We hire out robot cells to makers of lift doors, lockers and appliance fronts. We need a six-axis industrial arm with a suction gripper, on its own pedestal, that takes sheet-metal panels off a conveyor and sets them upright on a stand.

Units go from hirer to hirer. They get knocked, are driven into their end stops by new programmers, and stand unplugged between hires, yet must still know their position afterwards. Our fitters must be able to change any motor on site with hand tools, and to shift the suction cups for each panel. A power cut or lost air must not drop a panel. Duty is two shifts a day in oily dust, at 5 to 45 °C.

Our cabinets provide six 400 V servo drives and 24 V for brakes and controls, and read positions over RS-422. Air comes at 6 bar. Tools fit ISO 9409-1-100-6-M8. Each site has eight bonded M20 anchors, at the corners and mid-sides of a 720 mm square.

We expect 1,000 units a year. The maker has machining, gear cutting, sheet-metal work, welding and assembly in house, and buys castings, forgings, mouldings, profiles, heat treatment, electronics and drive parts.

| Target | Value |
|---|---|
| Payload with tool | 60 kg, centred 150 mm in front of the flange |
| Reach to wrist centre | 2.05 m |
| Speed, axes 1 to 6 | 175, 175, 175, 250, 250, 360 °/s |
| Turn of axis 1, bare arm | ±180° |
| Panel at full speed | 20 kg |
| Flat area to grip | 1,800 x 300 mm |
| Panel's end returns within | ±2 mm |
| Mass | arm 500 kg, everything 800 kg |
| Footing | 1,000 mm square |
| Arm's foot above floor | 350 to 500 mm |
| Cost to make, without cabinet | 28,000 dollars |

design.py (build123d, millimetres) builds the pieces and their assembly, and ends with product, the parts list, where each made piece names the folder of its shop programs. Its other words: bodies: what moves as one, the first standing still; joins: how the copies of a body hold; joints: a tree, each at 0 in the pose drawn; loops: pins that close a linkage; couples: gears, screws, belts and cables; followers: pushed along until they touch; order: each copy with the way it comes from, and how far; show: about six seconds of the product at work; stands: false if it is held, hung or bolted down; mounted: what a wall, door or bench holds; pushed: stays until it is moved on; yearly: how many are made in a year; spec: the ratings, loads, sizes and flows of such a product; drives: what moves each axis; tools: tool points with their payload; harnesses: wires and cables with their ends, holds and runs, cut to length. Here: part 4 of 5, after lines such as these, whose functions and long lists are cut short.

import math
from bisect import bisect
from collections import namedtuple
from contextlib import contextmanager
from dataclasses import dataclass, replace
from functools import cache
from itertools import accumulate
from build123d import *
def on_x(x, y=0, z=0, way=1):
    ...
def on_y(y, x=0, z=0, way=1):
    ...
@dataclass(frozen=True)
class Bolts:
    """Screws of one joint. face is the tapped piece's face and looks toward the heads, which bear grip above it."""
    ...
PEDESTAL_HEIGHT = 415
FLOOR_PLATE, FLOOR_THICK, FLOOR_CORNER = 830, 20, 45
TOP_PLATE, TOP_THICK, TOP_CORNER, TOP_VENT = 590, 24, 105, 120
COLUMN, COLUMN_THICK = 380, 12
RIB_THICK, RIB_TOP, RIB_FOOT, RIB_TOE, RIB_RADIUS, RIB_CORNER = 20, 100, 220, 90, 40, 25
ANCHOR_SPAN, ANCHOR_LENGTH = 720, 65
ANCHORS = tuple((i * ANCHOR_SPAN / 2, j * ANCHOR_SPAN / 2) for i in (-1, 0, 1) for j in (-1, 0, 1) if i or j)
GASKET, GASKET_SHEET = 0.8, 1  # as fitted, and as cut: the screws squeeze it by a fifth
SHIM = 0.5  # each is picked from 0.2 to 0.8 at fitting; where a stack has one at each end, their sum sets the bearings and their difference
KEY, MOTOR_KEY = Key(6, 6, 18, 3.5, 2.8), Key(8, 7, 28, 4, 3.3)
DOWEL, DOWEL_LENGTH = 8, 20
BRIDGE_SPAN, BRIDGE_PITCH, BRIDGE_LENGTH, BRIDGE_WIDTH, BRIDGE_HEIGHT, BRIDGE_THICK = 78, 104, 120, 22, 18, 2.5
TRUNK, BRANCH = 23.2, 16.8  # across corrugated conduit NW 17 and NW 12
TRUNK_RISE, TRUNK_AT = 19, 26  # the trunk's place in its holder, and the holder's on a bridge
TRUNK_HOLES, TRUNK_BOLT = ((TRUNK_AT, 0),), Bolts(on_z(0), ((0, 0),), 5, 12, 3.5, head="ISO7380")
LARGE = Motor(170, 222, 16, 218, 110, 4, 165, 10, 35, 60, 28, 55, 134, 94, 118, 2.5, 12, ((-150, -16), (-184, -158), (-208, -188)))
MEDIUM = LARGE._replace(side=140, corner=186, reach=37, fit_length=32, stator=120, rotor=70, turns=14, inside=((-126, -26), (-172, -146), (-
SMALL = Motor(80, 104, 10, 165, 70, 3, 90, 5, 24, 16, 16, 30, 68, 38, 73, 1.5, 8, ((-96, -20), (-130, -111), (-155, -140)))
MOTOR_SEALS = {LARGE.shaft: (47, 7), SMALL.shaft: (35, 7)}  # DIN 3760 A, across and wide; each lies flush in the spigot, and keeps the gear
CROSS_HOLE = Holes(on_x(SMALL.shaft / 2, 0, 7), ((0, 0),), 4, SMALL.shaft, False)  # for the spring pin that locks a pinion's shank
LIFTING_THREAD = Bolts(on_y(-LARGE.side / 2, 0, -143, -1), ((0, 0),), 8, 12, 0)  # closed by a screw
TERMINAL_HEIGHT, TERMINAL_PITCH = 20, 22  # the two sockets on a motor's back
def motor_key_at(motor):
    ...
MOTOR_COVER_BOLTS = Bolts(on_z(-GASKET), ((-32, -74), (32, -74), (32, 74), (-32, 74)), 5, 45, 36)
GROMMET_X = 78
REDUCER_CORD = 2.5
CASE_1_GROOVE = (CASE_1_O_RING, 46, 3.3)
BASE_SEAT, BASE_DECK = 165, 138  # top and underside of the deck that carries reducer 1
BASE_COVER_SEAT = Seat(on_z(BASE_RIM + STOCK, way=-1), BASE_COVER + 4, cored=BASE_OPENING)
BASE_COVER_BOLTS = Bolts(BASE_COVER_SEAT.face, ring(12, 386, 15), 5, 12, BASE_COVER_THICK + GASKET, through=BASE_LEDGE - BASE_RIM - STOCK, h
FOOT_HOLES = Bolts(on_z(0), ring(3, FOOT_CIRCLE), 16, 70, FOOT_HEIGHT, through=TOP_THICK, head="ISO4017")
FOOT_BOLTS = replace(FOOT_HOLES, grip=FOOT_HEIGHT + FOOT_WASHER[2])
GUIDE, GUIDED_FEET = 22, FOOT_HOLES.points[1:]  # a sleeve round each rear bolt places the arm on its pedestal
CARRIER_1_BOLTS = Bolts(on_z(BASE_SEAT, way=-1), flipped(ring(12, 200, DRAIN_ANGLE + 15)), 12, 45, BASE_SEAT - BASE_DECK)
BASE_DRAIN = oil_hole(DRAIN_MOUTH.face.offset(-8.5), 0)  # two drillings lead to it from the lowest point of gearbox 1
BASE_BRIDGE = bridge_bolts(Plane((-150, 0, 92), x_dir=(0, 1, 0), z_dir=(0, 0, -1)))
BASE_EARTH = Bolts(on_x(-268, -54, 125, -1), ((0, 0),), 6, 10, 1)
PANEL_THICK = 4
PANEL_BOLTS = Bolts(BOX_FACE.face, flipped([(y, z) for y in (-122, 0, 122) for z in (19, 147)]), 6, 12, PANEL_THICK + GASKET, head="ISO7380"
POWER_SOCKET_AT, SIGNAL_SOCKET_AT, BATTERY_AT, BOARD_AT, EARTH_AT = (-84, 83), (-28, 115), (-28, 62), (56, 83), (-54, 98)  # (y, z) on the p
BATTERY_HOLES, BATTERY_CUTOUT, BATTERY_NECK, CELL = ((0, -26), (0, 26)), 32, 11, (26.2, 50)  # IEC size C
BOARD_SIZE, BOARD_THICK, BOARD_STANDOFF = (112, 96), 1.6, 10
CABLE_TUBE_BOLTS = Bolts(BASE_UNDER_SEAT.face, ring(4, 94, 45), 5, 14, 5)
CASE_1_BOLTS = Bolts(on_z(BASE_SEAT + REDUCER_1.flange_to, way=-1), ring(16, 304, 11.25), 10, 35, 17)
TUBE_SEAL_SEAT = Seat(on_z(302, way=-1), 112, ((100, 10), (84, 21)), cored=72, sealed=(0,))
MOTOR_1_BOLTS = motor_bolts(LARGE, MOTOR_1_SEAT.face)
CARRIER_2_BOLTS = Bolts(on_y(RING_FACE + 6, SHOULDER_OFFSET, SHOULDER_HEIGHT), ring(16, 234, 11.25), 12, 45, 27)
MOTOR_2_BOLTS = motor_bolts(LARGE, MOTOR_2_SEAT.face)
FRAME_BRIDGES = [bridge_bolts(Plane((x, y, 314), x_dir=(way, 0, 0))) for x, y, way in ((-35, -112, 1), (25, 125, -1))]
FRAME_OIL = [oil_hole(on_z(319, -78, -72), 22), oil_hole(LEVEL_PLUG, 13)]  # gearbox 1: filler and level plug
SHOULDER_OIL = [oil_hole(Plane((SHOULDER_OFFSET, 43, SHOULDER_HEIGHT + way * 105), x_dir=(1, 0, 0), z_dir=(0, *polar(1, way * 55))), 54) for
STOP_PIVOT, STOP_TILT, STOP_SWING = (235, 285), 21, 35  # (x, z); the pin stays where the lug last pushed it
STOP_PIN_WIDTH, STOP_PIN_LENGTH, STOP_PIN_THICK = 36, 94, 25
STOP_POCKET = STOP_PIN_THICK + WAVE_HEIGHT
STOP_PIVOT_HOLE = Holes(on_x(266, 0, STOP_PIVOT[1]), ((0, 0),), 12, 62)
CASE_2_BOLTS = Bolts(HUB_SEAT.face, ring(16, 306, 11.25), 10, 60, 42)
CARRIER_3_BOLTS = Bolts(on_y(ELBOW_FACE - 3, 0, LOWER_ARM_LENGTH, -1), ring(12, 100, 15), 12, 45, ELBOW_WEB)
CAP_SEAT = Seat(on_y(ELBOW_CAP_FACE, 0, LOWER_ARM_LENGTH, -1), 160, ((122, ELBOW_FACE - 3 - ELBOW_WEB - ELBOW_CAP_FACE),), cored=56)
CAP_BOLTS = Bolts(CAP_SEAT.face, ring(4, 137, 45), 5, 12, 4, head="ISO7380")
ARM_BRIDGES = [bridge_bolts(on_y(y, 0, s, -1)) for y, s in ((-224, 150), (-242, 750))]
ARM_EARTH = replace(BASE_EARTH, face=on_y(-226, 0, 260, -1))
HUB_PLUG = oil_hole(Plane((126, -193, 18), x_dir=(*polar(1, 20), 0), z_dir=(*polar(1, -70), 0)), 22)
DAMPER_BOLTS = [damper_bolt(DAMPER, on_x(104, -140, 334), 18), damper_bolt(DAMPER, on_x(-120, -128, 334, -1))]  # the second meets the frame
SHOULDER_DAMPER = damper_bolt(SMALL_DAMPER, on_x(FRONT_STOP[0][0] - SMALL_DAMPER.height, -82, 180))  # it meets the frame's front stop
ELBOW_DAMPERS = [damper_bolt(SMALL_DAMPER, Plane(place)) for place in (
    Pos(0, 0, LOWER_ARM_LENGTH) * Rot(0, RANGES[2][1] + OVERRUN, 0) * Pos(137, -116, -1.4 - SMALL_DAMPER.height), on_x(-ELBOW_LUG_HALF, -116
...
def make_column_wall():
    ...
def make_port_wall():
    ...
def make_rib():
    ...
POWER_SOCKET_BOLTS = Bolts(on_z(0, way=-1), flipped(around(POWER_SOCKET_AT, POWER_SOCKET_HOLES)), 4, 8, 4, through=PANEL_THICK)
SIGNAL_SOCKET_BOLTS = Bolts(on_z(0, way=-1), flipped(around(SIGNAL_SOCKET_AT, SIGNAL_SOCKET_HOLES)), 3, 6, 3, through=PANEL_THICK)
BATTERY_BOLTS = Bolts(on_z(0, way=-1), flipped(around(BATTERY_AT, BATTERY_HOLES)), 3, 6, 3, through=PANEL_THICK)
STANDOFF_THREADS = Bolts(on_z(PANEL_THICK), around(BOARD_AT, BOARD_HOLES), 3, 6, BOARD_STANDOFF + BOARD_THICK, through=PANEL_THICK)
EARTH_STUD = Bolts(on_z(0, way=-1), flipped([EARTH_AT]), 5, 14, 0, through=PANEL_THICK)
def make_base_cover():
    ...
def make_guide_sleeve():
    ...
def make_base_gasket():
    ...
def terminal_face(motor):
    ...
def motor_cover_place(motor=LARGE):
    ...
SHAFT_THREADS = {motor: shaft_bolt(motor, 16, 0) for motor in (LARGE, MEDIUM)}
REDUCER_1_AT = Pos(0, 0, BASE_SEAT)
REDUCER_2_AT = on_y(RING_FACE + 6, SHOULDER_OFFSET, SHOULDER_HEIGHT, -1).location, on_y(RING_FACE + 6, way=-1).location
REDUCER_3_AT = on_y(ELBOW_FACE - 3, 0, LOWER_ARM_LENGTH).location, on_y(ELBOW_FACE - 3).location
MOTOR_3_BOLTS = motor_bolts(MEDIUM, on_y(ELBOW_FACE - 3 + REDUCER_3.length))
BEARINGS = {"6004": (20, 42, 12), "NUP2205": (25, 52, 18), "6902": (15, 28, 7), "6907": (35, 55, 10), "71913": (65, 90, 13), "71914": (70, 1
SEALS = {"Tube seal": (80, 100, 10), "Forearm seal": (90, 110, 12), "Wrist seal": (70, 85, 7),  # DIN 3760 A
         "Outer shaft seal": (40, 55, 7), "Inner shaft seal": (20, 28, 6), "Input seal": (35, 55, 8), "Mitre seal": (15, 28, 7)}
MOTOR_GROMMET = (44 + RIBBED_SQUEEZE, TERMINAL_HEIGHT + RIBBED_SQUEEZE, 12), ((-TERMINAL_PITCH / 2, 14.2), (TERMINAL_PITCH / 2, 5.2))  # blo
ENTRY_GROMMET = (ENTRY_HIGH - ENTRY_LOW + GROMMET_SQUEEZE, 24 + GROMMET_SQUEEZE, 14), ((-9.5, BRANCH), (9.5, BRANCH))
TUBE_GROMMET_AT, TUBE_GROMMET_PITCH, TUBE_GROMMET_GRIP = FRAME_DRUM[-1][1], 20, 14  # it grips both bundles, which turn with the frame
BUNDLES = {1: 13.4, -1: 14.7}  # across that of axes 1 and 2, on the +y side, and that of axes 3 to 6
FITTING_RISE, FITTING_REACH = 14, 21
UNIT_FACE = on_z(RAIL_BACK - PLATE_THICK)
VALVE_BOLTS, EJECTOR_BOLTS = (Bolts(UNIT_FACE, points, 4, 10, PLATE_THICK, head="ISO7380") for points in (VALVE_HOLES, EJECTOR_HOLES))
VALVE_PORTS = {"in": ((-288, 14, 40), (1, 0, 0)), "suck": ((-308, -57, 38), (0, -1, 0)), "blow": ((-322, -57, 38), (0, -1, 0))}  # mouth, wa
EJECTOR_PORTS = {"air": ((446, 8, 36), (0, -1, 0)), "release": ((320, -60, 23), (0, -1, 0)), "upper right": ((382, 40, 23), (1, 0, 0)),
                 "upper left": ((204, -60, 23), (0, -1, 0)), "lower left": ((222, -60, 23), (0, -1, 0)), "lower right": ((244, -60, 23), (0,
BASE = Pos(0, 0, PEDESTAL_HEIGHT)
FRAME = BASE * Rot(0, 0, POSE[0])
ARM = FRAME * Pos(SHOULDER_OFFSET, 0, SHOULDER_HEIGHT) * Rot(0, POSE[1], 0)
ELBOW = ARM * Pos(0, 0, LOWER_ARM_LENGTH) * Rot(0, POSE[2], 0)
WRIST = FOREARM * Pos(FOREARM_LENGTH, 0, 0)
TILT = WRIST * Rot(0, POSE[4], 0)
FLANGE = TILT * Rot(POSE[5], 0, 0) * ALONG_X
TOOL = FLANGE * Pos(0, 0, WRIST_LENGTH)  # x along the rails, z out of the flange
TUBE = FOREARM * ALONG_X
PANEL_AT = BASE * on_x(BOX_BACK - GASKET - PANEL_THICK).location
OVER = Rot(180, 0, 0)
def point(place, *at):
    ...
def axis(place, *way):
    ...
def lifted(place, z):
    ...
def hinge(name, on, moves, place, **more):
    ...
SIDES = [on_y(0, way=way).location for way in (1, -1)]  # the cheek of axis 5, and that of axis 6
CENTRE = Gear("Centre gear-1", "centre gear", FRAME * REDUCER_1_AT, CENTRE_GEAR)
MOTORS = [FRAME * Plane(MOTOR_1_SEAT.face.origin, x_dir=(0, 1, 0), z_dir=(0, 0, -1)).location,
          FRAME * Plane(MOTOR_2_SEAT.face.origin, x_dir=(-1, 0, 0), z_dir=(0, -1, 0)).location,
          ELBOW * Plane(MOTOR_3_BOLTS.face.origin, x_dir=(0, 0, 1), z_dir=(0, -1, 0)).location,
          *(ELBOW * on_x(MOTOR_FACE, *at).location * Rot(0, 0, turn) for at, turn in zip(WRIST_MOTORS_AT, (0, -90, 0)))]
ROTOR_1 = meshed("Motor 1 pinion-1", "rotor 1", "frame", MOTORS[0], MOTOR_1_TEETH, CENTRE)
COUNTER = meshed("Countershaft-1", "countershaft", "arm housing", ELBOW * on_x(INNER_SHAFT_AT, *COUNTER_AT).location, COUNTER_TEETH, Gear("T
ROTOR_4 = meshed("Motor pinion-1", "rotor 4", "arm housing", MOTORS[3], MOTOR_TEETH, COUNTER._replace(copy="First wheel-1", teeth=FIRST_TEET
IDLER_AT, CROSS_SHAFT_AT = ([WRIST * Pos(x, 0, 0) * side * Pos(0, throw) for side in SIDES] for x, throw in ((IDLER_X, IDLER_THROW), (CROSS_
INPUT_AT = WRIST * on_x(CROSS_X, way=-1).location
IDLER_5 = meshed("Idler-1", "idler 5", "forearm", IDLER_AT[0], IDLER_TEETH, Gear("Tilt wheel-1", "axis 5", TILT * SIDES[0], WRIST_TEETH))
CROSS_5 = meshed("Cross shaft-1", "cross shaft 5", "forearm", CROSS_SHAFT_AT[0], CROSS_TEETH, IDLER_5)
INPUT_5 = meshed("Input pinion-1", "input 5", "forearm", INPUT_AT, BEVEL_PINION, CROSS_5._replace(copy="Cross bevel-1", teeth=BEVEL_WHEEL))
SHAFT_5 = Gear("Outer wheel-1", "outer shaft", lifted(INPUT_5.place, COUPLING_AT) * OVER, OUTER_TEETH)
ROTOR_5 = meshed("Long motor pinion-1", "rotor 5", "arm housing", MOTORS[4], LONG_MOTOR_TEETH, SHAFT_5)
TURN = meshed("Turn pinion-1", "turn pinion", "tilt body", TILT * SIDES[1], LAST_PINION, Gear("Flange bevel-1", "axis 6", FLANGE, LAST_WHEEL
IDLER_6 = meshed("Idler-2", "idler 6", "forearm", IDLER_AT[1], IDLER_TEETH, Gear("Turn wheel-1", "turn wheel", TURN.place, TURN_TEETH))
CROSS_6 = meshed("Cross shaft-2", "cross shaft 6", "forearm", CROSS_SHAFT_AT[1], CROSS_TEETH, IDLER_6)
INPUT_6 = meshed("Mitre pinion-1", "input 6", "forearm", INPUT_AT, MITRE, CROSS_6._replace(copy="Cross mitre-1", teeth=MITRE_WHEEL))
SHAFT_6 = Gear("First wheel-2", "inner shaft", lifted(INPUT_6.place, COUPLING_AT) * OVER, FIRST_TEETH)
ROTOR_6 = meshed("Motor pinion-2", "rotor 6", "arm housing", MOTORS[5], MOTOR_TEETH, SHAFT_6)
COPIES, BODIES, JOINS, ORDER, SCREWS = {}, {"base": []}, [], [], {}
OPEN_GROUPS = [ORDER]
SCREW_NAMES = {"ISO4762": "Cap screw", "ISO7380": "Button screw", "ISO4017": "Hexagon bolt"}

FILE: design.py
def placed(name, body, *places, press=None):
    names = [f"{name}-{len(COPIES.setdefault(name, [])) + k + 1}" for k in range(len(places))]
    COPIES[name] += places
    BODIES.setdefault(body, []).extend(names)
    JOINS.extend([copy, press, "press"] for copy in names if press)
    return names


def put(names, way, travel=60):
    """way: where it comes from, or a list of straight moves from its place outward."""
    steps = OPEN_GROUPS[-1]
    steps.append({"put": names} | ({} if not steps else {"path": way} if isinstance(way, list) else {"from": way, "travel": travel}))


def fit(name, body, *places, way=1, travel=60, press=None):
    """way may be 1 or -1: from that side along the first copy's own z."""
    names = placed(name, body, *places, press=press)
    put(names, axis(places[0]) * way if isinstance(way, int) else way, travel)
    return names


@contextmanager
def group(name, way, travel):
    OPEN_GROUPS.append([])
    yield
    steps = OPEN_GROUPS.pop()
    OPEN_GROUPS[-1].append({"group": name, "steps": steps})
    put(["@" + name], way, travel)


def screw_in(bolts, body, places, way=1):
    name = f"{SCREW_NAMES[bolts.head]} M{bolts.size}x{bolts.length}"
    SCREWS[name] = f"{bolts.head} M{bolts.size}x{bolts.length}"
    return fit(name, body, *places, way=way, travel=bolts.length + 25)


def screws(bolts, link, body):
    return screw_in(bolts, body, bolts.places(link))


def bearing(code, place, outer, inner, way=1):
    """outer, inner: the body and the seat of each ring."""
    put(placed(f"Bearing {code} outer", outer[0], place, press=outer[1]) + placed(f"Bearing {code} inner", inner[0], place, press=inner[1]), axis(place) * way, 110)


def key(shaft, body, place, d=20, way=1):
    fit("Key", body, place * keyseat_floor(d, KEY_AT[shaft.rpartition("-")[0]]).location, way=way, travel=20, press=shaft)


def end_screw(bolts, place, body, washer="End washer"):
    fit(washer, body, *bolts.places(place, END_GAP))
    screws(bolts, place, body)


def dowels(holes, link, body, seat):
    fit("Dowel", body, *[link * holes.face.location * Pos(u, v, -DOWEL_LENGTH / 2) for u, v in holes.points], press=seat)


def bridge(bolts, link, body):
    name, = fit("Cable bridge", body, link * bolts.face.location, travel=30)
    screws(bolts, link, body)
    return name


def trunk_bridge(bolts, link, body):
    """A bridge with a conduit holder on it; gives both."""
    place = link * bolts.face.location
    seat = place * Pos(TRUNK_AT, 0, BRIDGE_HEIGHT)
    with group(f"bridge {len(COPIES['Cable bridge']) + 1}", axis(place), 30):
        names = fit("Cable bridge", body, place) + fit("Trunk holder", body, seat)
        screws(TRUNK_BOLT, seat, body)
        fit("Nut M5", body, lifted(seat, -BRIDGE_THICK) * OVER)
    screws(bolts, link, body)
    return names


def plugs(holes, link, body):
    for hole in holes:
        fit("Oil plug", body, link * hole.face.location, travel=20)


MOTOR_SIZES = [("Large", LARGE)] * 2 + [("Medium", MEDIUM)] + [("Small", SMALL)] * 3
DRIVEN_BY, MOTOR_CASES = {}, {}


def motor(number, body, rotor_place, pinion, seat_bolts, link, travel):
    (kind, size), place, turning = MOTOR_SIZES[number - 1], MOTORS[number - 1], f"rotor {number}"
    fittings = "Small" if size is SMALL else "Large"
    with group(f"motor {number}", -axis(place), travel):  # tight pinions are shrunk on or in, so that no press force passes the motor's bearings
        fixed = [placed(f"{kind} motor {part}", body, place)[0] for part in ("case", "stator", "brake", "resolver")]
        rotor, = placed(f"{kind} motor rotor", turning, rotor_place)
        seal, = placed(f"{kind} motor seal", body, lifted(place, size.spigot - MOTOR_SEALS[size.shaft][1]))
        put([*fixed, seal, rotor], None)
        if size is SMALL:
            copy, = fit(pinion, turning, rotor_place, press=rotor)
            fit("Small cross pin", turning, rotor_place * CROSS_HOLE.face.location * Rot(0, 0, 90), travel=40, press=copy)
        else:
            fit("Motor key", turning, rotor_place * keyseat_floor(size.fit, motor_key_at(size), MOTOR_KEY).location, travel=20, press=rotor)
            fit(pinion, turning, rotor_place, travel=80, press=rotor if number == 1 else None)
            if number == 1:
                fit("Pinion washer", turning, *GEAR_BOLTS[0].places(rotor_place, END_GAP))
            screws(GEAR_BOLTS[number - 1], rotor_place, turning)
        if size is LARGE:
            screws(LIFTING_THREAD, place, body)
        fit(f"{fittings} motor O-ring", body, lifted(place, -0.4 * size.cord), travel=220)
    screws(seat_bolts, link, body)
    DRIVEN_BY[number], MOTOR_CASES[number] = [fixed[1], rotor], fixed[0]


UPWARD = Vector(0, 0, 1)
QUARTERS = [Rot(0, 0, a) for a in (0, 90, 180, 270)]

# Pedestal: MAG fillet welds all round.
fit("Floor plate", "base", Pos())
WALLS = "Column wall-1", "Port wall-1", "Column wall-2", "Port wall-2"
for k, quarter in enumerate(QUARTERS):
    wall, = fit(WALLS[k][:-2], "base", quarter * on_y(COLUMN_THICK - COLUMN / 2, -COLUMN / 2, FLOOR_THICK, -1).location, way=UPWARD, travel=400)
    JOINS += [[wall, other, "weld"] for other in ("Floor plate-1", "Top plate-1", WALLS[k - 1])]
fit("Top plate", "base", Pos(0, 0, PEDESTAL_HEIGHT - TOP_THICK))
for k, quarter in enumerate(QUARTERS):
    ribs = [quarter * Plane((x, -COLUMN / 2, FLOOR_THICK), x_dir=(0, -1, 0), z_dir=(-1, 0, 0)).location for x in (RIB_THICK - COLUMN / 2, COLUMN / 2)]
    JOINS += [[rib, other, "weld"] for rib in fit("Rib", "base", *ribs, way=axis(quarter, 0, -1, 0), travel=250) for other in ("Floor plate-1", "Top plate-1", WALLS[k])]
fit("Anchor stud", "base", *[Pos(x, y, ANCHOR_LENGTH) for x, y in ANCHORS])
fit("Washer M20", "base", *[Pos(x, y, FLOOR_THICK) for x, y in ANCHORS])
fit("Nut M20", "base", *[Pos(x, y, FLOOR_THICK + 3) for x, y in ANCHORS])

# Axis 1
STOP_AT = FRAME * on_x(STOP_PIVOT[0] - STOP_POCKET / 2, 0, STOP_PIVOT[1]).location
hinge("stop pin", "frame", "stop pin", lifted(STOP_AT, STOP_POCKET / 2), range=[-STOP_SWING - STOP_TILT, STOP_SWING - STOP_TILT], holds_by=["Wave washer-1", "Stop pin-1"])
fit("Guide sleeve", "base", *[BASE * Pos(x, y) for x, y in GUIDED_FEET])
with group("axis 1", UPWARD, 100):
    fit("Frame", "frame", FRAME)
    fit("Tube seal", "frame", lifted(FRAME * TUBE_SEAL_SEAT.face.location, -10), travel=150, press="Frame-1")
    with group("reducer 1", -UPWARD, 140):
        put(placed("Reducer 1 case", "frame", FRAME * REDUCER_1_AT) + placed("Reducer 1 carrier", "base", BASE * REDUCER_1_AT) + placed("Centre gear", "centre gear", CENTRE.place), None)
        fit("Case 1 O-ring", "frame", lifted(FRAME * REDUCER_1_AT, CASE_1_GROOVE[1] + CASE_1_GROOVE[2] / 2), travel=100, press="Reducer 1 case-1")  # stretched into its groove
    screws(CASE_1_BOLTS, FRAME, "frame")
    with group("stop pin", -UPWARD, 60):
        fit("Stop pin", "stop pin", lifted(STOP_AT, 0.02) * Rot(0, 0, STOP_TILT))
        fit("Wave washer", "frame", lifted(STOP_AT, STOP_PIN_THICK))
    fit("Pivot pin", "frame", lifted(FRAME * STOP_PIVOT_HOLE.face.location, -60), travel=70)
    JOINS.append(["Pivot pin-1", "Frame-1", "glue"])  # retaining compound
    fit("Carrier 1 O-ring", "base", lifted(BASE * REDUCER_1_AT, 0.4 * REDUCER_CORD), way=-1)
    fit("Base", "base", BASE, way=-1)
    screws(CARRIER_1_BOLTS, BASE, "base")
    with group("cable tube", -UPWARD, 330):
        fit("Cable tube", "base", lifted(BASE, BASE_DECK))
        fit("Tube O-ring", "base", lifted(BASE, BASE_DECK + 21.3), travel=180)
    screws(CABLE_TUBE_BOLTS, BASE, "base")
    IN_BASE = bridge(BASE_BRIDGE, BASE, "base")
    plugs([BASE_DRAIN], BASE, "base")
    fit("Base gasket", "base", BASE * BASE_COVER_SEAT.face.location)
    fit("Base cover", "base", lifted(BASE * BASE_COVER_SEAT.face.location, GASKET))
    screws(BASE_COVER_BOLTS, BASE, "base")
fit("Washer M16", "base", *FOOT_HOLES.places(BASE), travel=130)
screws(FOOT_BOLTS, BASE, "base")
FRAME_HOLDER = trunk_bridge(FRAME_BRIDGES[0], FRAME, "frame")[1]
ON_FRAME = bridge(FRAME_BRIDGES[1], FRAME, "frame")
motor(1, "frame", ROTOR_1.place, "Motor 1 pinion", MOTOR_1_BOLTS, FRAME, 100)
plugs(FRAME_OIL + SHOULDER_OIL, FRAME, "frame")

# Axis 2
with group("lower arm", axis(FRAME, 0, -1, 0), 200):
    fit("Lower arm", "lower arm", ARM)
    put(placed("Reducer 2 case", "lower arm", ARM * REDUCER_2_AT[1]) + placed("Reducer 2 carrier", "frame", FRAME * REDUCER_2_AT[0]), axis(ARM, 0, 1, 0), 100)
    screws(CASE_2_BOLTS, ARM, "lower arm")
    fit("Carrier 2 O-ring", "frame", lifted(FRAME * REDUCER_2_AT[0], 0.4 * REDUCER_CORD), way=-1)
    for name, bolts in (("Damper", DAMPER_BOLTS), ("Small damper", [SHOULDER_DAMPER, *ELBOW_DAMPERS])):
        for bolt in bolts:
            fit(name, "lower arm", ARM * bolt.face.location)
            screws(bolt, ARM, "lower arm")
    plugs([HUB_PLUG], ARM, "lower arm")
    ON_ARM, ARM_HOLDERS = zip(*[trunk_bridge(bolts, ARM, "lower arm") for bolts in ARM_BRIDGES])
    ARM_EARTH_SCREW, = screws(ARM_EARTH, ARM, "lower arm")
screws(CARRIER_2_BOLTS, FRAME, "frame")
motor(2, "frame", MOTORS[1], "Reducer 2 input", MOTOR_2_BOLTS, FRAME, 220)

# Axis 3
with group("arm housing", axis(ARM, 0, 1, 0), 100):
    fit("Arm housing", "arm housing", ELBOW)
    put(placed("Reducer 3 case", "arm housing", ELBOW * REDUCER_3_AT[1]) + placed("Reducer 3 carrier", "lower arm", ARM * REDUCER_3_AT[0]), axis(ELBOW, 0, -1, 0), 100)
    screws(CASE_3_BOLTS, ELBOW, "arm housing")
    fit("Carrier 3 O-ring", "lower arm", lifted(ARM * REDUCER_3_AT[0], 0.4 * REDUCER_CORD), way=-1)
    POST = ELBOW * POST_BOLTS.face.location
    fit("Dress post", "arm housing", POST)
    screws(POST_BOLTS, ELBOW, "arm housing")
    fit("Conduit clamp", "arm housing", POST * CLAMP_BOLTS.face.location)
    screws(CLAMP_BOLTS, POST, "arm housing")
screws(CARRIER_3_BOLTS, ARM, "lower arm")
fit("Elbow cap", "lower arm", ARM * CAP_SEAT.face.location)
screws(CAP_BOLTS, ARM, "lower arm")
motor(3, "arm housing", MOTORS[2], "Reducer 3 input", MOTOR_3_BOLTS, ELBOW, 350)

# Axis 4, and the shafts of axes 5 and 6
FORWARD = axis(TUBE)
for name, gear, shaft_at in (("Countershaft", COUNTER, COUNTER.place), ("Inner shaft", SHAFT_6, lifted(SHAFT_6.place, INNER_SHAFT_AT))):
    with group(gear.joint, FORWARD, 120):
        fit(name, gear.joint, gear.place)
        if gear is SHAFT_6:
            fit("Thrust washer", gear.joint, lifted(gear.place, THRUST_WASHER_AT), way=-1, press=f"{name}-1")
        key(f"{name}-1", gear.joint, gear.place)
        fit("First wheel", gear.joint, lifted(shaft_at, 12), way=-1, press=f"{name}-1")
        bearing("6004", shaft_at, ("arm housing", "Arm housing-1"), (gear.joint, f"{name}-1"), -1)
dowels(NOSE_DOWEL_HOLES[0], ELBOW, "arm housing", "Arm housing-1")

with group("forearm", FORWARD, 620):
    fit("Gear cover", "arm housing", ELBOW)
    bearing("6004", lifted(COUNTER.place, 108), ("arm housing", "Gear cover-1"), ("countershaft", None), -1)
    for at, way in ((REAR_BEARING_AT, -1), (FRONT_BEARING_AT, 1)):
        bearing("71916", lifted(TUBE, at), ("arm housing", "Gear cover-1"), ("forearm", "Forearm tube-1"), way)
    fit("Forearm seal", "arm housing", lifted(TUBE, NOSE_FRONT) * OVER, way=-1, press="Gear cover-1")
    fit("Forearm tube", "forearm", TUBE, travel=180)
    fit("Tube shim", "forearm", lifted(TUBE, REAR_BEARING_AT - SHIM), way=-1)
    fit("Outer shaft seal", "forearm", lifted(TUBE, OUTER_SEAL_END) * OVER, press="Forearm tube-1")
    fit("Tube wheel", "forearm", lifted(TUBE, TUBE_WHEEL_AT), way=-1)
    screws(TUBE_WHEEL_BOLTS, TUBE, "forearm")
    bearing("6907", lifted(TUBE, TUBE_WHEEL_AT), ("forearm", "Tube wheel-1"), ("outer shaft", "Outer shaft-1"), -1)
    with group("outer shaft", FORWARD, 600):
        fit("Outer shaft", "outer shaft", SHAFT_5.place)
        fit("Shaft bush", "outer shaft", lifted(SHAFT_5.place, SHAFT_BUSH_AT), press="Outer shaft-1")
    fit("Shaft guide", "forearm", TUBE, press="Forearm tube-1")
    key("Outer shaft-1", "outer shaft", SHAFT_5.place, 35)
    fit("Outer wheel", "outer shaft", lifted(SHAFT_5.place, OUTER_WHEEL_AT), way=-1)
    fit("Circlip 35", "outer shaft", lifted(SHAFT_5.place, OUTER_WHEEL_AT - 1.55), way=-1)
screws(NOSE_BOLTS, ELBOW, "arm housing")
fit("Inner shaft seal", "outer shaft", lifted(SHAFT_5.place, INNER_SEAL_AT + SEALS["Inner shaft seal"][2]) * OVER, way=-1, press="Outer shaft-1")
for number, gear in ((4, ROTOR_4), (5, ROTOR_5), (6, ROTOR_6)):
    motor(number, "arm housing", gear.place, gear.copy.rpartition("-")[0], WRIST_MOTOR_BOLTS[number - 4], ELBOW, 250)
plugs(HOUSING_OIL, ELBOW, "arm housing")
fit("Wrist O-ring", "forearm", lifted(TUBE, TUBE_END + 3.8))
dowels(WRIST_DOWEL, TUBE, "forearm", "Forearm tube-1")

# Wrist
with group("wrist", FORWARD, 60):
    fit("Wrist housing", "forearm", WRIST)
    with group("input cartridge", axis(INPUT_AT), 140):
        fit("Input cartridge", "forearm", INPUT_AT)
        fit("Input O-ring", "forearm", lifted(INPUT_AT, INPUT_GROOVE[1] + INPUT_GROOVE[2] / 2), way=-1)
        for at, way in ((48, -1), (100, 1)):
            bearing("6907", lifted(INPUT_AT, at), ("forearm", "Input cartridge-1"), ("input 5", "Input pinion-1"), way)
        fit("Input shim", "input 5", lifted(INPUT_AT, 48 - SHIM), way=-1)
        fit("Input pinion", "input 5", INPUT_5.place, way=-1, travel=100)
        fit("Input shim", "input 5", lifted(INPUT_AT, INPUT_CLIP_AT - SHIM))
        fit("Circlip 35", "input 5", lifted(INPUT_AT, INPUT_CLIP_AT + 0.05))
        fit("Input seal", "forearm", lifted(INPUT_AT, INPUT_SEAL_AT) * OVER, way=-1, press="Input cartridge-1")
        for at, way in ((39, -1), (32, -1), (103, 1)):  # a matched pair stands behind the mitre's teeth
            bearing("6902", lifted(INPUT_AT, at), ("input 5", "Input pinion-1"), ("input 6", "Mitre pinion-1"), way)
        fit("Mitre shim", "input 6", lifted(INPUT_AT, 32 - SHIM), way=-1)
        fit("Mitre pinion", "input 6", INPUT_6.place, way=-1, travel=120)
        fit("Mitre shim", "input 6", lifted(INPUT_AT, INPUT_CLIP_AT - SHIM))
        fit("Circlip 15", "input 6", lifted(INPUT_AT, INPUT_CLIP_AT + 0.05))
        fit("Mitre seal", "input 5", lifted(INPUT_AT, INPUT_SEAL_AT - 1) * OVER, way=-1, press="Input pinion-1")
    screws(INPUT_BOLTS, WRIST, "forearm")
    fit("Tilt body", "tilt body", TILT, way=FORWARD, travel=160)
    for k, (gear, wheel) in enumerate(((CROSS_5, "Cross bevel"), (CROSS_6, "Cross mitre"))):
        with group(gear.joint, axis(gear.place), 90):
            cartridge, = fit("Cross cartridge", "forearm", CROSS_SHAFT_AT[k])
            bearing("32004", lifted(gear.place, 69), ("forearm", cartridge), (gear.joint, gear.copy))
            fit("Cross shaft", gear.joint, gear.place)
            fit("Cross spacer", gear.joint, gear.place, way=-1)
            bearing("32004", lifted(gear.place, 63) * OVER, ("forearm", cartridge), (gear.joint, gear.copy))
            fit("Bevel shim", gear.joint, lifted(gear.place, 48 - SHIM), way=-1)
            fit(wheel, gear.joint, gear.place, way=-1, press=gear.copy)
            end_screw(CROSS_END_BOLT, gear.place, gear.joint)
        screws(CARTRIDGE_BOLTS[k], WRIST, "forearm")
        fit("Wrist seal", "forearm", lifted(WRIST * SIDES[k], CHEEK_OUT - CHEEK_SEAL_DEPTH), press="Wrist housing-1")
    # Each journal takes its shim and bearing on the bench, pressed by the inner ring. The housing is warmed to 80 C, so that the outer rings slide in and no press force passes the balls.
    for k, journal in enumerate(("Tilt wheel", "Trunnion")):
        cheek = WRIST * SIDES[k]
        with group(journal.lower(), axis(cheek), 60):
            copy, = fit(journal, "tilt body", TILT * SIDES[k])
            fit("Tilt shim", "tilt body", lifted(cheek, CHEEK_OUT), way=-1)
            bearing("71914", lifted(cheek, CHEEK_OUT - BEARINGS["71914"][2]), ("forearm", "Wrist housing-1"), ("tilt body", copy), -1)
            if journal == "Trunnion":
                bearing("32005", lifted(TURN.place, 61) * OVER, ("tilt body", copy), ("turn pinion", "Turn pinion-1"))
        screws(TILT_BOLTS[k], TILT, "tilt body")
    JOINS.append(["Bearing 32005 outer-1", "Tilt body-1", "press"])  # the anvil stands under the tilt wheel, which is screwed on first
    with group("turn pinion", [axis(TURN.place) * -62, axis(FLANGE) * 160], 0):
        fit("Turn pinion", "turn pinion", TURN.place)
        fit("Turn shim", "turn pinion", lifted(TURN.place, 46 - SHIM))
    fit("Turn spacer", "turn pinion", TURN.place)
    bearing("32005", lifted(TURN.place, 63), ("tilt body", "Trunnion-1"), ("turn pinion", "Turn pinion-1"))
    fit("Turn wheel", "turn wheel", TURN.place)
    end_screw(TURN_END_BOLT, TURN.place, "turn pinion", "Pinion washer")
    for k, gear in enumerate((IDLER_5, IDLER_6)):
        fit("Idler pin", "forearm", WRIST * Pos(IDLER_X, 0, 0) * SIDES[k] * Rot(0, 0, 90))
        screws(IDLER_BOLTS[k], WRIST, "forearm")
        with group(gear.joint, axis(gear.place), 40):
            fit("Idler", gear.joint, gear.place)
            bearing("NUP2205", lifted(gear.place, IDLER_BEARING_FROM), (gear.joint, gear.copy), ("forearm", None), -1)
        dowels(SIDE_DOWELS[k], WRIST, "forearm", "Wrist housing-1")
        fit("Side cover", "forearm", WRIST * CHEEK_SEATS[k].face.location)
        screws(SIDE_COVER_BOLTS[k], WRIST, "forearm")
    fit("Flange bevel", "flange", FLANGE, travel=110)
    fit("Flange shim", "flange", lifted(FLANGE, FLANGE_BEARINGS_AT - SHIM))  # picked so that the inner rings are clamped as the flange meets its bevel; the nose shims set the play
    fit("Nose shim", "tilt body", lifted(FLANGE, FLANGE_BEARINGS_AT - SHIM))
    for k, seat in enumerate(("Flange bevel-1", "Tool flange-1")):  # back to back
        bearing("71913", lifted(FLANGE, FLANGE_BEARINGS_AT + k * BEARINGS["71913"][2]), ("tilt body", "Tilt body-1"), ("flange", seat))
    fit("Nose shim", "tilt body", lifted(FLANGE, TILT_FRONT - SHIM))
    fit("Retainer", "tilt body", TILT * ALONG_X)
    screws(TILT_RETAINER_BOLTS, TILT, "tilt body")
    fit("Wrist seal", "tilt body", lifted(FLANGE, 119) * OVER, way=-1, press="Retainer-1")
    fit("Tool flange", "flange", FLANGE)
    screws(FLANGE_BOLTS, FLANGE, "flange")
    plugs(WRIST_OIL, WRIST, "forearm")
for place, (u, v) in zip(WRIST_BOLTS.places(TUBE), WRIST_BOLTS.points):
    screw_in(WRIST_BOLTS, "forearm", [place], [axis(place, 0, 0, 34), axis(place, u, v, 0) * 5])

# Electrics and covers
fit("Tube grommet", "frame", lifted(FRAME, TUBE_GROMMET_AT), way=[UPWARD * 10, axis(FRAME, 0, -30, 0)], press="Frame-1")
fit("Entry grommet", "arm housing", ELBOW * Plane((217, -52, (ENTRY_LOW + ENTRY_HIGH) / 2), x_dir=(0, 0, 1), z_dir=(0, -1, 0)).location, travel=20, press="Gear cover-1")
LOOM, = fit("Harness plate", "arm housing", ELBOW * on_x(HOUSING_BACK - LOOM_THICK).location, way=-1, travel=180)
screws(LOOM_BOLTS, ELBOW, "arm housing")
GROMMET_AT = on_x(GROMMET_X, 0, MOTOR_GROMMET[0][1] / 2).location
COVERS_AT = [place * motor_cover_place() for place in MOTORS[:2]]
for cover in COVERS_AT:
    fit("Motor gasket", "frame", lifted(cover, -GASKET))
    fit("Motor grommet", "frame", cover * GROMMET_AT, way=axis(cover))
for cover in COVERS_AT:
    fit("Motor cover", "frame", cover)
    screws(MOTOR_COVER_BOLTS, cover, "frame")
BASE_EARTH_SCREW, = screws(BASE_EARTH, BASE, "base")
fit("Panel gasket", "base", lifted(PANEL_AT, PANEL_THICK), way=-1)
with group("connector plate", -axis(PANEL_AT), 80):
    fit("Connector plate", "base", PANEL_AT)
    for name, at, bolts in (("Power socket", POWER_SOCKET_AT, POWER_SOCKET_BOLTS), ("Signal socket", SIGNAL_SOCKET_AT, SIGNAL_SOCKET_BOLTS), ("Battery holder", BATTERY_AT, BATTERY_BOLTS)):
        fit(name, "base", PANEL_AT * Pos(*at), way=-1)
        screws(bolts, PANEL_AT, "base")
    EARTH, = screws(EARTH_STUD, PANEL_AT, "base")
    fit("Earth nut", "base", PANEL_AT * Pos(*EARTH_AT, PANEL_THICK + 2))  # over the two ring terminals; the plate is left bare under them and under the standoffs
    fit("Standoff", "base", *STANDOFF_THREADS.places(PANEL_AT, 0))
    fit("Measurement board", "base", PANEL_AT * Pos(*BOARD_AT, PANEL_THICK + BOARD_STANDOFF))
    screws(STANDOFF_THREADS, PANEL_AT, "base")
screws(PANEL_BOLTS, BASE, "base")
fit("Power plug", "base", PANEL_AT * Pos(*POWER_SOCKET_AT), way=-1, press="Power socket-1")  # it is latched by the socket's two levers
fit("Cell", "base", PANEL_AT * Pos(*BATTERY_AT, -BATTERY_NECK), way=-1)
fit("Battery cap", "base", PANEL_AT * Pos(*BATTERY_AT), way=-1)
for gasket, cover, bolts in (("Rear gasket", "Rear cover", REAR_COVER_BOLTS), ("Hatch gasket", "Hatch lid", HATCH_BOLTS)):
    fit(gasket, "arm housing", ELBOW * bolts.face.location)
    fit(cover, "arm housing", lifted(ELBOW * bolts.face.location, GASKET))
    screws(bolts, ELBOW, "arm housing")

# Gripper
RAILS_AT = (RAIL_SPACING / 2, -RAIL_SPACING / 2)


def slot(at, along, out):
    """A place in a profile's slot."""
    return Plane(at, x_dir=along, z_dir=out).location


def rail_brackets():
    """Each crossing has one bracket between the rails and two behind the rail, save where the rail ends."""
    for u in CROSS_AT:
        for v in RAILS_AT:
            inward = -math.copysign(1, v)
            yield slot((u, v + inward * PROFILE / 2, RAIL_BACK), (0, inward, 0), (0, 0, 1))
            for way in (-1, 1):
                if abs(u + way * PROFILE) < RAIL_LENGTH / 2:
                    yield slot((u + way * PROFILE / 2, v, RAIL_BACK), (way, 0, 0), (0, 0, -1))


def by_way(places, *way):
    """Places sorted by the way that one of their axes points."""
    lots = {}
    for place in places:
        lots.setdefault(tuple(round(c) for c in axis(place, *way)), []).append(TOOL * place)
    return lots.values()


BRACKETS = list(rail_brackets())
BRACKET_SLOTS = [place * leg for place in BRACKETS for leg in (Pos(BRACKET_HOLE, 0, 0), slot((0, 0, PROFILE / 2), (0, 1, 0), (1, 0, 0)))]
HOLDER_SLOTS = [Pos(u, v + CUP_DROP, RAIL_FRONT) for u, v in CUPS_AT]
PLATE_SLOTS = [slot((u, v, RAIL_BACK), (1, 0, 0), (0, 0, -1)) for u, v in VALVE_PLATE_HOLES + EJECTOR_PLATE_HOLES]
ADAPTER_SLOTS = [slot((u, v, ADAPTER_THICK), (0, 1, 0), (0, 0, -1)) for u, v in ADAPTER_HOLES.points]
TIE_SLOTS = [slot((u, -CROSS_LENGTH / 2, RAIL_BACK + PROFILE / 2), (1, 0, 0), (0, -1, 0)) for u in (-225, -120, 156)]


def slot_screws(slots, head, length, grip):
    for places in by_way(slots):
        screw_in(Bolts(Plane.XY, (), 6, length, grip, head=head), "flange", [lifted(place, grip) for place in places])


fit("Dowel", "flange", TOOL * Pos(*TOOL_DOWEL[0], -9), press="Tool flange-1")
with group("gripper", axis(TOOL), 60):
    fit("Rail", "flange", *[TOOL * on_x(0, v, RAIL_BACK + PROFILE / 2).location for v in RAILS_AT])
    fit("Cross member", "flange", *[TOOL * on_y(0, u, RAIL_BACK - PROFILE / 2).location for u in CROSS_AT], way=-axis(TOOL))
    for way in ((1, 0, 0), (0, 1, 0)):
        places = [TOOL * place for place in BRACKET_SLOTS + HOLDER_SLOTS + PLATE_SLOTS + ADAPTER_SLOTS + TIE_SLOTS if abs(axis(place, 1, 0, 0).dot(Vector(way))) > 0.5]
        fit("Slot nut", "flange", *[lifted(place, -PROFILE_LIP) for place in places], way=axis(TOOL, *way), travel=RAIL_LENGTH)
    TIE_MOUNTS = fit("Tie mount", "flange", *[TOOL * place * Rot(0, 0, 90) for place in TIE_SLOTS])
    slot_screws(TIE_SLOTS, "ISO7380", 14, 5)
    for places in by_way(BRACKETS):
        fit("Corner bracket", "flange", *places)
    slot_screws(BRACKET_SLOTS, "ISO7380", 14, BRACKET_THICK)
    fit("Adapter plate", "flange", TOOL, way=-1)
    slot_screws(ADAPTER_SLOTS, "ISO4762", 30, ADAPTER_THICK)
    fit("Centring ring", "flange", TOOL, way=-1, press="Adapter plate-1")
    for plate, unit, bolts in (("Valve plate", "Valve", VALVE_BOLTS), ("Ejector plate", "Ejector", EJECTOR_BOLTS)):
        fit(plate, "flange", TOOL * UNIT_FACE.location, way=-1)
        fit(unit, "flange", TOOL, way=-1)
        screws(bolts, TOOL, "flange")
    ON_TOOL, = fit("Cable bridge", "flange", TOOL * Pos(TOOL_BRIDGE_AT, RAILS_AT[0], RAIL_BACK - PLATE_THICK) * OVER)
    slot_screws(PLATE_SLOTS[1:3], "ISO7380", 14, PLATE_THICK + BRIDGE_THICK)
    slot_screws(PLATE_SLOTS[:1] + PLATE_SLOTS[3:], "ISO7380", 12, PLATE_THICK)
    STEMS = [TOOL * Pos(u, v) * Rot(0, 0, 180 * (u > 0)) for u, v in CUPS_AT]
    fit("Cup holder", "flange", *[TOOL * Pos(u, v, RAIL_FRONT) for u, v in CUPS_AT])
    slot_screws(HOLDER_SLOTS, "ISO7380", 14, HOLDER_THICK)
    fit("Cup stem", "flange", *STEMS, travel=100)
    fit("Stem nut", "flange", *[lifted(stem, RAIL_FRONT - 8) for stem in STEMS], way=-1, travel=90)
    fit("Push-in elbow", "flange", *[lifted(stem, STEM_BACK) * OVER for stem in STEMS[0::2]])
    fit("Push-in tee", "flange", *[lifted(stem, STEM_BACK) * OVER for stem in STEMS[1::2]])
    for stem in STEMS:
        put([placed(part, "flange", lifted(stem, STEM_FRONT) * OVER)[0] for part in ("Cup fitting", "Suction cup")], axis(TOOL))
fit("Washer M8", "flange", *TOOL_BOLTS.places(TOOL, ADAPTER_THICK), travel=100)
screws(TOOL_BOLTS, TOOL, "flange")

# ---------------------------------------------------------------- wiring
# The cabinet is left out. Its rails reach the connector plate by the two floor cables:
#   six fused servo drives, 400 V three-phase, with MOTOR_AMPS without end and twice that for seconds, three phases and an earth core to each motor;
#   24 V brake supply, 4.5 A, a pair to each motor, each with its release button on the cabinet; the stop circuit's two contactors cut the drives and this rail, and the brakes close;
#   24 V, 0.3 A, and RS-422 to the measurement board, which feeds and reads each resolver by three twisted pairs; without it, a 3.6 V cell lets the board go on counting turns.
# Each pair has its own screen. A resolver's three screens are joined to one drain wire, and earthed by it, the board's standoffs and the connector plate.
# The motor leads are loose fine-stranded cores. Outside the castings they run in corrugated PA12 conduit, which holders, ties and grommets grip; from the tube grommet to the frame's bridges, in a heavy shrunk jacket.
# The motors' earth cores bond frame and arm housing; the lower arm has a core of its own.
# Under the tube grommet the bundles hang free in the 70 mm cable tube. The 0.27 m that lie along axis 1 twist by 670 degrees a metre at most, and the 2.2 mm pairs bear 800.
# The dress pack brings air at 6 bar and 24 V, 0.5 A, to the gripper: one output for each valve, and one input from the two vacuum switches, which are in series.
# The suction valve is open without power, and the twin ejector's check valves hold the vacuum of each half without air; only a pulse from the release valve lets the panel go.
MOTOR_AMPS, MOTOR_CORES = (11, 20, 9, 3.5, 3.5, 2.8), ("AWG12", "AWG12", "1.5 mm2", "0.75 mm2", "0.75 mm2", "0.75 mm2")


def spot(link, at, **ways):
    return {"at": point(link, *at), **{word: axis(link, *way) for word, way in ways.items()}}


def led(link, *points):
    return [point(link, *p) for p in points]


def place_of(copy):
    name, _, number = copy.rpartition("-")
    return COPIES[name][int(number) - 1]


def tied(copy, across, d):
    return {"tie": copy, **spot(place_of(copy), (across, 0, BRIDGE_HEIGHT + d / 2), along=(0, 1, 0))}


def held(copy):
    return {"by": copy, **spot(place_of(copy), (0, 0, TRUNK_RISE), along=(0, 1, 0))}


def loom_ties(station, *sizes):
    """The two ties of a station on the harness plate; sizes: across its power and its signal bundle."""
    place, pitch = (TONGUE_STATIONS | PLATE_STATIONS)[station]
    place = place_of(LOOM) * (TONGUE_FACE.location * place if station in TONGUE_STATIONS else place)
    return {f"{kind} {station}": {"tie": LOOM, **spot(place, (side * pitch / 2, 0, -d / 2), along=(0, 1, 0))} for kind, side, d in zip(("power", "signal"), (1, -1), sizes)}


def sleeved(cover, *via):
    return {"via": list(via), "cover": cover}


def motor_end(n, power):
    size = MOTOR_SIZES[n - 1][1]
    plug = "Micro-Fit 2x4" if not power else "Mini-Fit 2x3" if size is SMALL else "Mega-Fit 2x3"
    return {"on": MOTOR_CASES[n], "by": plug, "keyed": "by its length and the axis number on its sleeve",
            **spot(MOTORS[n - 1], (terminal_face(size), TERMINAL_PITCH * (power - 0.5), -size.length - TERMINAL_HEIGHT / 2), out=(1, 0, 0), row=(0, 1, 0))}


def board_end(ref):
    return {"board": "Measurement board-1", "ref": ref, "keyed": "by the number on its sleeve"}


def socket_end(*axes):
    """The power socket has a row of six contacts for each axis."""
    def contact(n, k):
        return POWER_SOCKET_AT[0] + 5 * (k - 3.5), POWER_SOCKET_AT[1] + 10 * (3.5 - n), 12
    return {"on": "Power socket-1", "by": "ferrule", **spot(PANEL_AT, contact(sum(axes) / len(axes), 3.5), out=(0, 0, 1)),
            "pins": {f"{n}{k}": point(PANEL_AT, *contact(n, k)) for n in axes for k in range(1, 7)}}


def motor_wires(n):
    size, amps = MOTOR_CORES[n - 1], MOTOR_AMPS[n - 1]
    pair, brake = ("1.5 mm2", 1) if n < 4 else (size, 0.5)
    cores = ((f"U{n}", size, "black", amps), (f"V{n}", size, "brown", amps), (f"W{n}", size, "grey", amps), ("PE", size, "green-yellow", 0),
             (f"BRAKE{n}", pair, "red", brake), ("BRAKE0V", pair, "blue", brake))
    return [[net, f"plate.{n}{k}", f"m{n}.{k}", f"{section} PTFE 600 V {colour}", load] for k, (net, section, colour, load) in enumerate(cores, 1)]


def straight(*cores):
    return [[net, str(k), str(k), colour, amps] for k, (net, colour, amps) in enumerate(cores, 1)]


def resolver_pairs(n):
    *cores, drain = straight(("EXCP", "white", 0.015), ("EXCN", "brown", 0.015), (f"SIN{n}P", "green", 0.001), (f"SIN{n}N", "yellow", 0.001),
                             (f"COS{n}P", "grey", 0.001), (f"COS{n}N", "pink", 0.001), ("SCREEN", "black", 0))
    return [{"kind": "2x0.08 screened twisted PTFE robot cable", "d": 2.2, "from": f"j{n}", "to": f"r{n}", "cores": pair} for pair in (cores[:2] + [drain], cores[2:4], cores[4:])]


def arm_ends(*axes):
    return {"plate": socket_end(*axes), **{f"j{n}": board_end(f"J{n}") for n in axes}, **{f"{end}{n}": motor_end(n, end == "m") for n in axes for end in "mr"}}


def arm_leads(*axes, ends=(), wires=()):
    return {"ends": arm_ends(*axes) | dict(ends), "wires": [*(wire for n in axes for wire in motor_wires(n)), *wires], "cables": [pair for n in axes for pair in resolver_pairs(n)]}


def into_cover(n, power):
    return led(MOTORS[n - 1], *[(x, TERMINAL_PITCH * (power - 0.5), -LARGE.length - GASKET - GROMMET_AT.position.Z) for x in (GROMMET_X + 25, GROMMET_X, GROMMET_X - 30)])


def up_the_tube(side):
    """A slack loop lies on the base's floor; from it the bundle rises along axis 1."""
    return led(BASE, *[(x, side * y, z) for x, y, z in ((-80, 50, 48), (-20, 115, 22), (60, 138, 18), (118, 85, 18), (85, 22, 18), (36, 12, 18), (10, 10, 28), (0, 10, 52), (0, 10, 130))])


def tube_top(side):
    return {"by": "Tube grommet-1", **spot(place_of("Tube grommet-1"), (0, side * TUBE_GROMMET_PITCH / 2, TUBE_GROMMET_GRIP / 2), along=(0, 0, 1))}


def duct(low, y, high):
    return led(ELBOW, (213, -20, low), (183, 37, low), (180, y - 50, low + 4), (160, y - 6, high - 6), (100, y, high))


def entry(k):
    return {"by": "Entry grommet-1", **spot(place_of("Entry grommet-1"), (ENTRY_GROMMET[1][k][0], 0, 0), along=(0, 0, 1))}


def port(unit, ports, name):
    return {"on": f"{unit}-1", "by": "fitting", **spot(TOOL, ports[name][0], out=ports[name][1])}


def fitting_end(copy, way=1):
    return {"on": copy, "by": "fitting", **spot(place_of(copy), (way * FITTING_REACH, 0, FITTING_RISE), out=(way, 0, 0))}


def hose(start, end):
    return {"kind": "black PU hose 6x4", "d": 6, "from": start, "to": end}


def single_hose(name, start, end, *via):
    return {"name": name, "ends": {"a": start, "b": end}, "runs": [["a", *via, "b"]], "cables": [hose("a", "b")]}


UPPER = 3, 4, 5, 6

BOND_ENDS = {"bond": {"on": "Power socket-1", "by": "ferrule", **spot(place_of("Power socket-1"), (-10, -33, 12), out=(0, 0, 1))},
             "arm": {"on": ARM_EARTH_SCREW, "by": "ring M6", **spot(ARM * ARM_EARTH.face.location, (0, 0, 0), out=(0, -1, 0), row=(0, 0, 1))}}
HARNESSES = [
    {"name": "Axes 1 and 2", "after": "Motor grommet-2", **arm_leads(1, 2),
     "holds": {"base": tied(IN_BASE, 18, BUNDLES[1]), "top": tube_top(1), "frame": tied(ON_FRAME, 18, BUNDLES[1] + 1)},
     "runs": [sleeved("braid", "plate", 220, "base"), ["j1", 205, "base"], ["j2", 200, "base"],
              sleeved("braid", "base", 830, *up_the_tube(1), "top"),
              sleeved("shrink", "top", 148, *led(FRAME, (0, 22, 355), (2, 52, 362), (5, 90, 346)), "frame"),
              sleeved("conduit 10", "frame", 520, *led(FRAME, (5, 190, 368), (-55, 245, 450), (-105, 205, 555)), *into_cover(1, True), "m1"),
              sleeved("sleeve", "frame", 525, *led(FRAME, (-5, 185, 363), (-70, 240, 450), (-130, 200, 555)), *into_cover(1, False), "r1"),
              sleeved("conduit 10", "frame", 440, *led(FRAME, (15, 200, 356), (-10, 270, 410), (20, 290, 475)), *into_cover(2, True), "m2"),
              sleeved("sleeve", "frame", 485, *led(FRAME, (10, 205, 353), (-28, 275, 415), (10, 290, 495)), *into_cover(2, False), "r2")]},
    {"name": "Axes 3 to 6", "after": "Motor grommet-2", **arm_leads(*UPPER, ends=BOND_ENDS, wires=[["PE", "bond.1", "arm.1", "2.5 mm2 PTFE 600 V green-yellow"]]),
     "holds": {"base": tied(IN_BASE, -18, BUNDLES[-1]), "top": tube_top(-1), "frame": held(FRAME_HOLDER), "low": held(ARM_HOLDERS[0]), "high": held(ARM_HOLDERS[1]),
               "power entry": entry(0), "signal entry": entry(1), **loom_ties("fork", BRANCH, BRANCH), **loom_ties("rise", 7.4, 7.1),
               **{name: tie for station in ("four", "band", "five") for name, tie in loom_ties(station, 5.4, 5.2).items()}},
     "runs": [sleeved("braid", "plate", 200, "base"), *([f"j{n}", 210, "base"] for n in UPPER), ["bond", 210, "base"],
              sleeved("braid", "base", 830, *up_the_tube(-1), "top"),
              sleeved("shrink", "top", 130, *led(FRAME, (-1, -20, 356), (-5, -48, 366), (-8, -80, 356)), "frame"),
              sleeved("conduit 17", "frame", 590, *led(FRAME, (-8, -205, 345), (55, -285, 350), (140, -290, 450), (185, -268, 570)), "low"),
              sleeved("conduit 17", "low", 601, "high"), ["low", 115, "arm"],
              sleeved("conduit 12", "high", 565, *led(ARM, (50, -310, 886), (130, -305, 970), (190, -236, 995), (205, -154, 995)), "power entry"),
              sleeved("conduit 12", "high", 605, *led(ARM, (30, -315, 895), (115, -315, 988), (185, -240, 1016), (202, -154, 1015)), "signal entry"),
              sleeved("conduit 12", "power entry", 470, *duct(68.5, 151, 96), "power fork"),
              sleeved("conduit 12", "signal entry", 430, *duct(87.5, 131, 100), "signal fork"),
              sleeved("sleeve", "power fork", 185, *led(ELBOW, (-88, 154, 78), (-60, 164, 44), (-18, 164, 16)), "m3"),
              sleeved("sleeve", "signal fork", 215, *led(ELBOW, (-92, 136, 80), (-72, 166, 60), (-8, 174, 32)), "r3"),
              sleeved("sleeve", "power fork", 160, *led(ELBOW, (-112, 128, 86), (-132, 96, 114), (-128, 66, 132)), "m6"),
              sleeved("sleeve", "signal fork", 135, *led(ELBOW, (-108, 112, 97), (-127, 76, 108)), "r6"),
              sleeved("braid", "power fork", 115, *led(ELBOW, (-114, 144, 95), (-129, 143, 116)), "power rise"),
              sleeved("braid", "signal fork", 115, *led(ELBOW, (-114, 128, 95), (-129, 129, 116)), "signal rise"),
              sleeved("sleeve", "power rise", 132, *led(ELBOW, (-123, 138, 228)), "power four", 58, "m4"),
              sleeved("sleeve", "signal rise", 113, *led(ELBOW, (-123, 128, 218)), "signal four", 61, "r4"),
              sleeved("sleeve", "power rise", 90, *led(ELBOW, (-130, 126, 183)), "power band", 91, "power five", 80, "m5"),
              sleeved("sleeve", "signal rise", 65, *led(ELBOW, (-123, 116, 174)), "signal band", 91, "signal five", 105, "r5")]},
    {"name": "Board feed", "after": "Measurement board-1",
     "ends": {"socket": {"on": "Signal socket-1", "by": "solder", "pitch": 2.5, **spot(PANEL_AT, (*SIGNAL_SOCKET_AT, 12), out=(0, 0, 1), row=(0, 1, 0))}, "board": board_end("J7")},
     "runs": [sleeved("twisted", "socket", 95, *led(PANEL_AT, (-10, 108, 55)), "board")],
     "wires": [[net, f"socket.{k}", f"board.{k}", f"AWG24 {colour}", 0.3] for k, (net, colour) in enumerate(zip(("+24V", "GND", "RXA", "RXB", "TXA", "TXB"), ("red", "black", "green", "yellow", "grey", "pink")), 1)]},
    {"name": "Battery leads", "after": "Measurement board-1",
     "ends": {"cell": {"on": "Battery holder-1", "by": "lead", "pitch": 3, **spot(place_of("Battery holder-1"), (15.7, 0, 52), out=(1, 0, 0), row=(0, 1, 0))}, "board": board_end("J8")},
     "runs": [["cell", 55, "board"]],
     "wires": [["BAT", "cell.1", "board.1", "AWG24 red", 0.13], ["GND", "cell.2", "board.2", "AWG24 black", 0.13]]},
    {"name": "Earth lead", "after": EARTH,
     "ends": {"socket": {"on": "Power socket-1", "by": "ferrule", **spot(place_of("Power socket-1"), (10, -33, 12), out=(0, 0, 1))},
              "stud": {"on": EARTH, "by": "ring M5", **spot(PANEL_AT, (*EARTH_AT, PANEL_THICK), out=(0, -1, 0), row=(0, 0, 1))}},
     "runs": [["socket", 95, *led(PANEL_AT, (-64, 46, 38), (-54, 52, 18)), "stud"]],
     "wires": [["PE", "socket.1", "stud.1", "2.5 mm2 green-yellow"]]},
    {"name": "Base earth lead", "after": BASE_EARTH_SCREW,
     "ends": {"base": {"on": BASE_EARTH_SCREW, "by": "ring M6", **spot(BASE * BASE_EARTH.face.location, (0, 0, 0), out=(-1, 0, 0), row=(0, 0, 1))},
              "stud": {"on": EARTH, "by": "ring M5", **spot(PANEL_AT, (*EARTH_AT, PANEL_THICK + 1), out=(0, 1, 0), row=(0, 0, 1))}},
     "runs": [["base", 170, *led(PANEL_AT, (-100, 130, 44), (-112, 132, 24), (-85, 132, 11), (-60, 128, 8)), "stud"]],
     "wires": [["PE", "base.1", "stud.1", "2.5 mm2 green-yellow"]]},
    {"name": "Floor power cable",
     "ends": {"robot": {"on": "Power socket-1", "drawn": "Power plug-1", "by": "heavy-duty", "amps": 40, **spot(PANEL_AT, (*POWER_SOCKET_AT, -100), out=(0, 0, -1))},
              "cabinet": {"by": "open", "at": (-760, -300, 15), "out": (1, 0.3, 0)}},
     "runs": [["robot", 815, (-493, -90, 490), (-533, -110, 400), (-522, -150, 210), (-550, -200, 70), (-630, -255, 15), "cabinet"]],
     "cables": [{"kind": "ready-made motor cable", "d": 26, "from": "robot", "to": "cabinet", "amps": max(MOTOR_AMPS)}]},
    {"name": "Floor signal cable",
     "ends": {"robot": {"on": "Signal socket-1", "by": "M23 12", **spot(PANEL_AT, (*SIGNAL_SOCKET_AT, -20), out=(0, 0, -1))},
              "cabinet": {"by": "open", "at": (-760, -335, 6), "out": (1, 0.3, 0)}},
     "runs": [["robot", 910, (-460, -35, 505), (-490, -90, 350), (-480, -170, 150), (-520, -250, 20), (-630, -295, 6), "cabinet"]],
     "cables": [{"kind": "ready-made screened signal cable", "d": 9, "from": "robot", "to": "cabinet", "amps": 0.3}]},
    {"name": "Dress pack",
     "ends": {"cell": {"by": "open", "at": (580, 215, 150), "out": (-0.5, -0.86, -0.1)}, "air": port("Valve", VALVE_PORTS, "in"),
              "io": {"on": "Valve-1", "by": "M8 5", **spot(TOOL, (-300, 34, 40), out=(1, 0, 0))}},
     "holds": {"low": tied(ON_ARM[0], -18, SLEEVE), "high": tied(ON_ARM[1], -18, SLEEVE), "tool": tied(ON_TOOL, 0, CONDUIT),
               "post": {"by": "Conduit clamp-1", **spot(place_of("Conduit clamp-1"), (0, 0, CLAMP_RISE), along=(0, 1, 0))}},
     "runs": [sleeved("brown conduit 42", "cell", 2650, (490, 66, 135), (390, -10, 125), (200, -20, 120), (-200, -20, 115), (-420, -30, 100), (-540, -90, 90), (-560, -210, 80),
                      (-470, -340, 85), (-350, -405, 130), (-285, -405, 230), (-270, -390, 353), (-287, -360, 495), (-273, -335, 617), (-215, -300, 761), *led(ARM, (-5, -290, -20)), "low"),
              sleeved("brown conduit 42", "low", 603, "high"),
              sleeved("brown conduit 42", "high", 915, *led(ARM, (-45, -315, 890), (-55, -330, 1045)), *led(ELBOW, (50, -255, 320)), "post"),
              sleeved("conduit 23", "post", 1925, *led(ELBOW, (185, 25, 570), (270, 90, 520), (340, 80, 410), (400, 26, 340), (450, -54, 319), (480, -152, 256), (520, -229, 134), (620, -268, -31), (760, -308, 33), (850, -325, 150)),
                      *led(TOOL, (-242, 218, -110), (-225, 205, -10)), "tool"),
              ["tool", 103, "air"], ["tool", 72, "io"]],
     "cables": [{"kind": "blue PU hose 8x5", "d": 8, "from": "cell", "to": "air"},
                {"kind": "5x0.25 robot cable", "from": "cell", "to": "io",
                 "cores": straight(("+24V", "brown", 0.1), ("VACUUM", "white", 0.02), ("0V", "blue", 0.4), ("SUCTION", "black", 0.15), ("RELEASE", "grey", 0.15))}]},
    {"name": "Gripper bundle",
     "ends": {**{name: port("Valve", VALVE_PORTS, name) for name in ("suck", "blow")}, **{name: port("Ejector", EJECTOR_PORTS, name) for name in ("air", "release", "upper left", "lower left")},
              "upper": fitting_end("Push-in tee-1"), "lower": fitting_end("Push-in tee-3"),
              "splitter": {"on": "Valve-1", "by": "M8 3", **spot(TOOL, (-338, -45, 40), out=(0, -1, 0))}, "switch": {"on": "Ejector-1", "by": "lead", "pitch": 1.5, **spot(TOOL, (275, -48, 23), out=(0, -1, 0), row=(1, 0, 0))}},
     "holds": {side: {"tie": mount, **spot(place_of(mount), (16, 0, 17), along=(0, 1, 0))} for side, mount in zip(("left", "middle", "right"), TIE_MOUNTS)},
     "runs": [["suck", 150, *led(TOOL, (-303, -88, 40), (-280, -110, 58), (-255, -120, 88)), "left"],
              ["blow", 180, *led(TOOL, (-318, -95, 34), (-290, -120, 40), (-262, -128, 80)), "left"],
              ["splitter", 215, *led(TOOL, (-341, -125, 50), (-325, -145, 80), (-280, -135, 94)), "left"],
              ["upper", 390, *led(TOOL, (-402, 25, 44), (-400, -40, 44), (-390, -110, 52), (-345, -148, 82), (-285, -138, 94)), "left"],
              ["lower", 86, "left"],
              sleeved("ties", "left", 106, "middle"),
              sleeved("ties", "middle", 280, *led(TOOL, (20, -134, 94)), "right"),
              ["right", 420, *led(TOOL, (260, -138, 72), (400, -125, 45), (446, -60, 36)), "air"],
              ["right", 240, *led(TOOL, (250, -130, 66), (312, -105, 30)), "release"],
              ["right", 150, *led(TOOL, (200, -125, 60), (205, -100, 28)), "upper left"],
              ["right", 160, *led(TOOL, (212, -128, 62), (222, -100, 28)), "lower left"],
              ["right", 203, *led(TOOL, (245, -118, 62), (275, -90, 28)), "switch"]],
     "cables": [hose("suck", "air"), hose("blow", "release"), hose("upper left", "upper"), hose("lower left", "lower"),
                {"kind": "3x0.25 cable", "from": "splitter", "to": "switch", "cores": [["+24V", "1", "1", "brown", 0.1], ["0V", "3", "2", "blue", 0.1], ["VACUUM", "4", "3", "black", 0.02]]}]},  # M8 sensor plug, IEC 61076-2-104: contacts 1, 3 and 4
    single_hose("Upper right hose", port("Ejector", EJECTOR_PORTS, "upper right"), fitting_end("Push-in tee-2"), 62),
    single_hose("Lower right hose", port("Ejector", EJECTOR_PORTS, "lower right"), fitting_end("Push-in tee-4"), 92),
    *(single_hose(f"Cup hose {k}", fitting_end(f"Push-in tee-{k}", -1), fitting_end(f"Push-in elbow-{k}"), length, point(TOOL, *over))
      for k, (length, over) in enumerate(((265, (-550, 42, 14)), (265, (550, 42, 14)), (424, (-550, -128, 50)), (424, (550, -128, 50))), 1)),
]


def copies(name, piece):
    return [place * piece for place in COPIES[name]]


if __name__ == "__main__":
    assembly = Compound(children=[
        *copies("Floor plate", make_floor_plate()),  # Floor plate
        *copies("Column wall", make_column_wall()),  # Column wall
        *copies("Port wall", make_port_wall()),  # Port wall
        *copies("Top plate", make_top_plate()),  # Top plate
        *copies("Rib", make_rib()),  # Rib
        *copies("Base", make_base()),  # Base
        *copies("Base cover", make_base_cover()),  # Base cover
        *copies("Base gasket", make_base_gasket()),  # Base gasket
        *copies("Guide sleeve", make_guide_sleeve()),  # Guide sleeve
        *copies("Frame", make_frame()),  # Frame
        *copies("Lower arm", make_lower_arm()),  # Lower arm
        *copies("Arm housing", make_arm_housing()),  # Arm housing
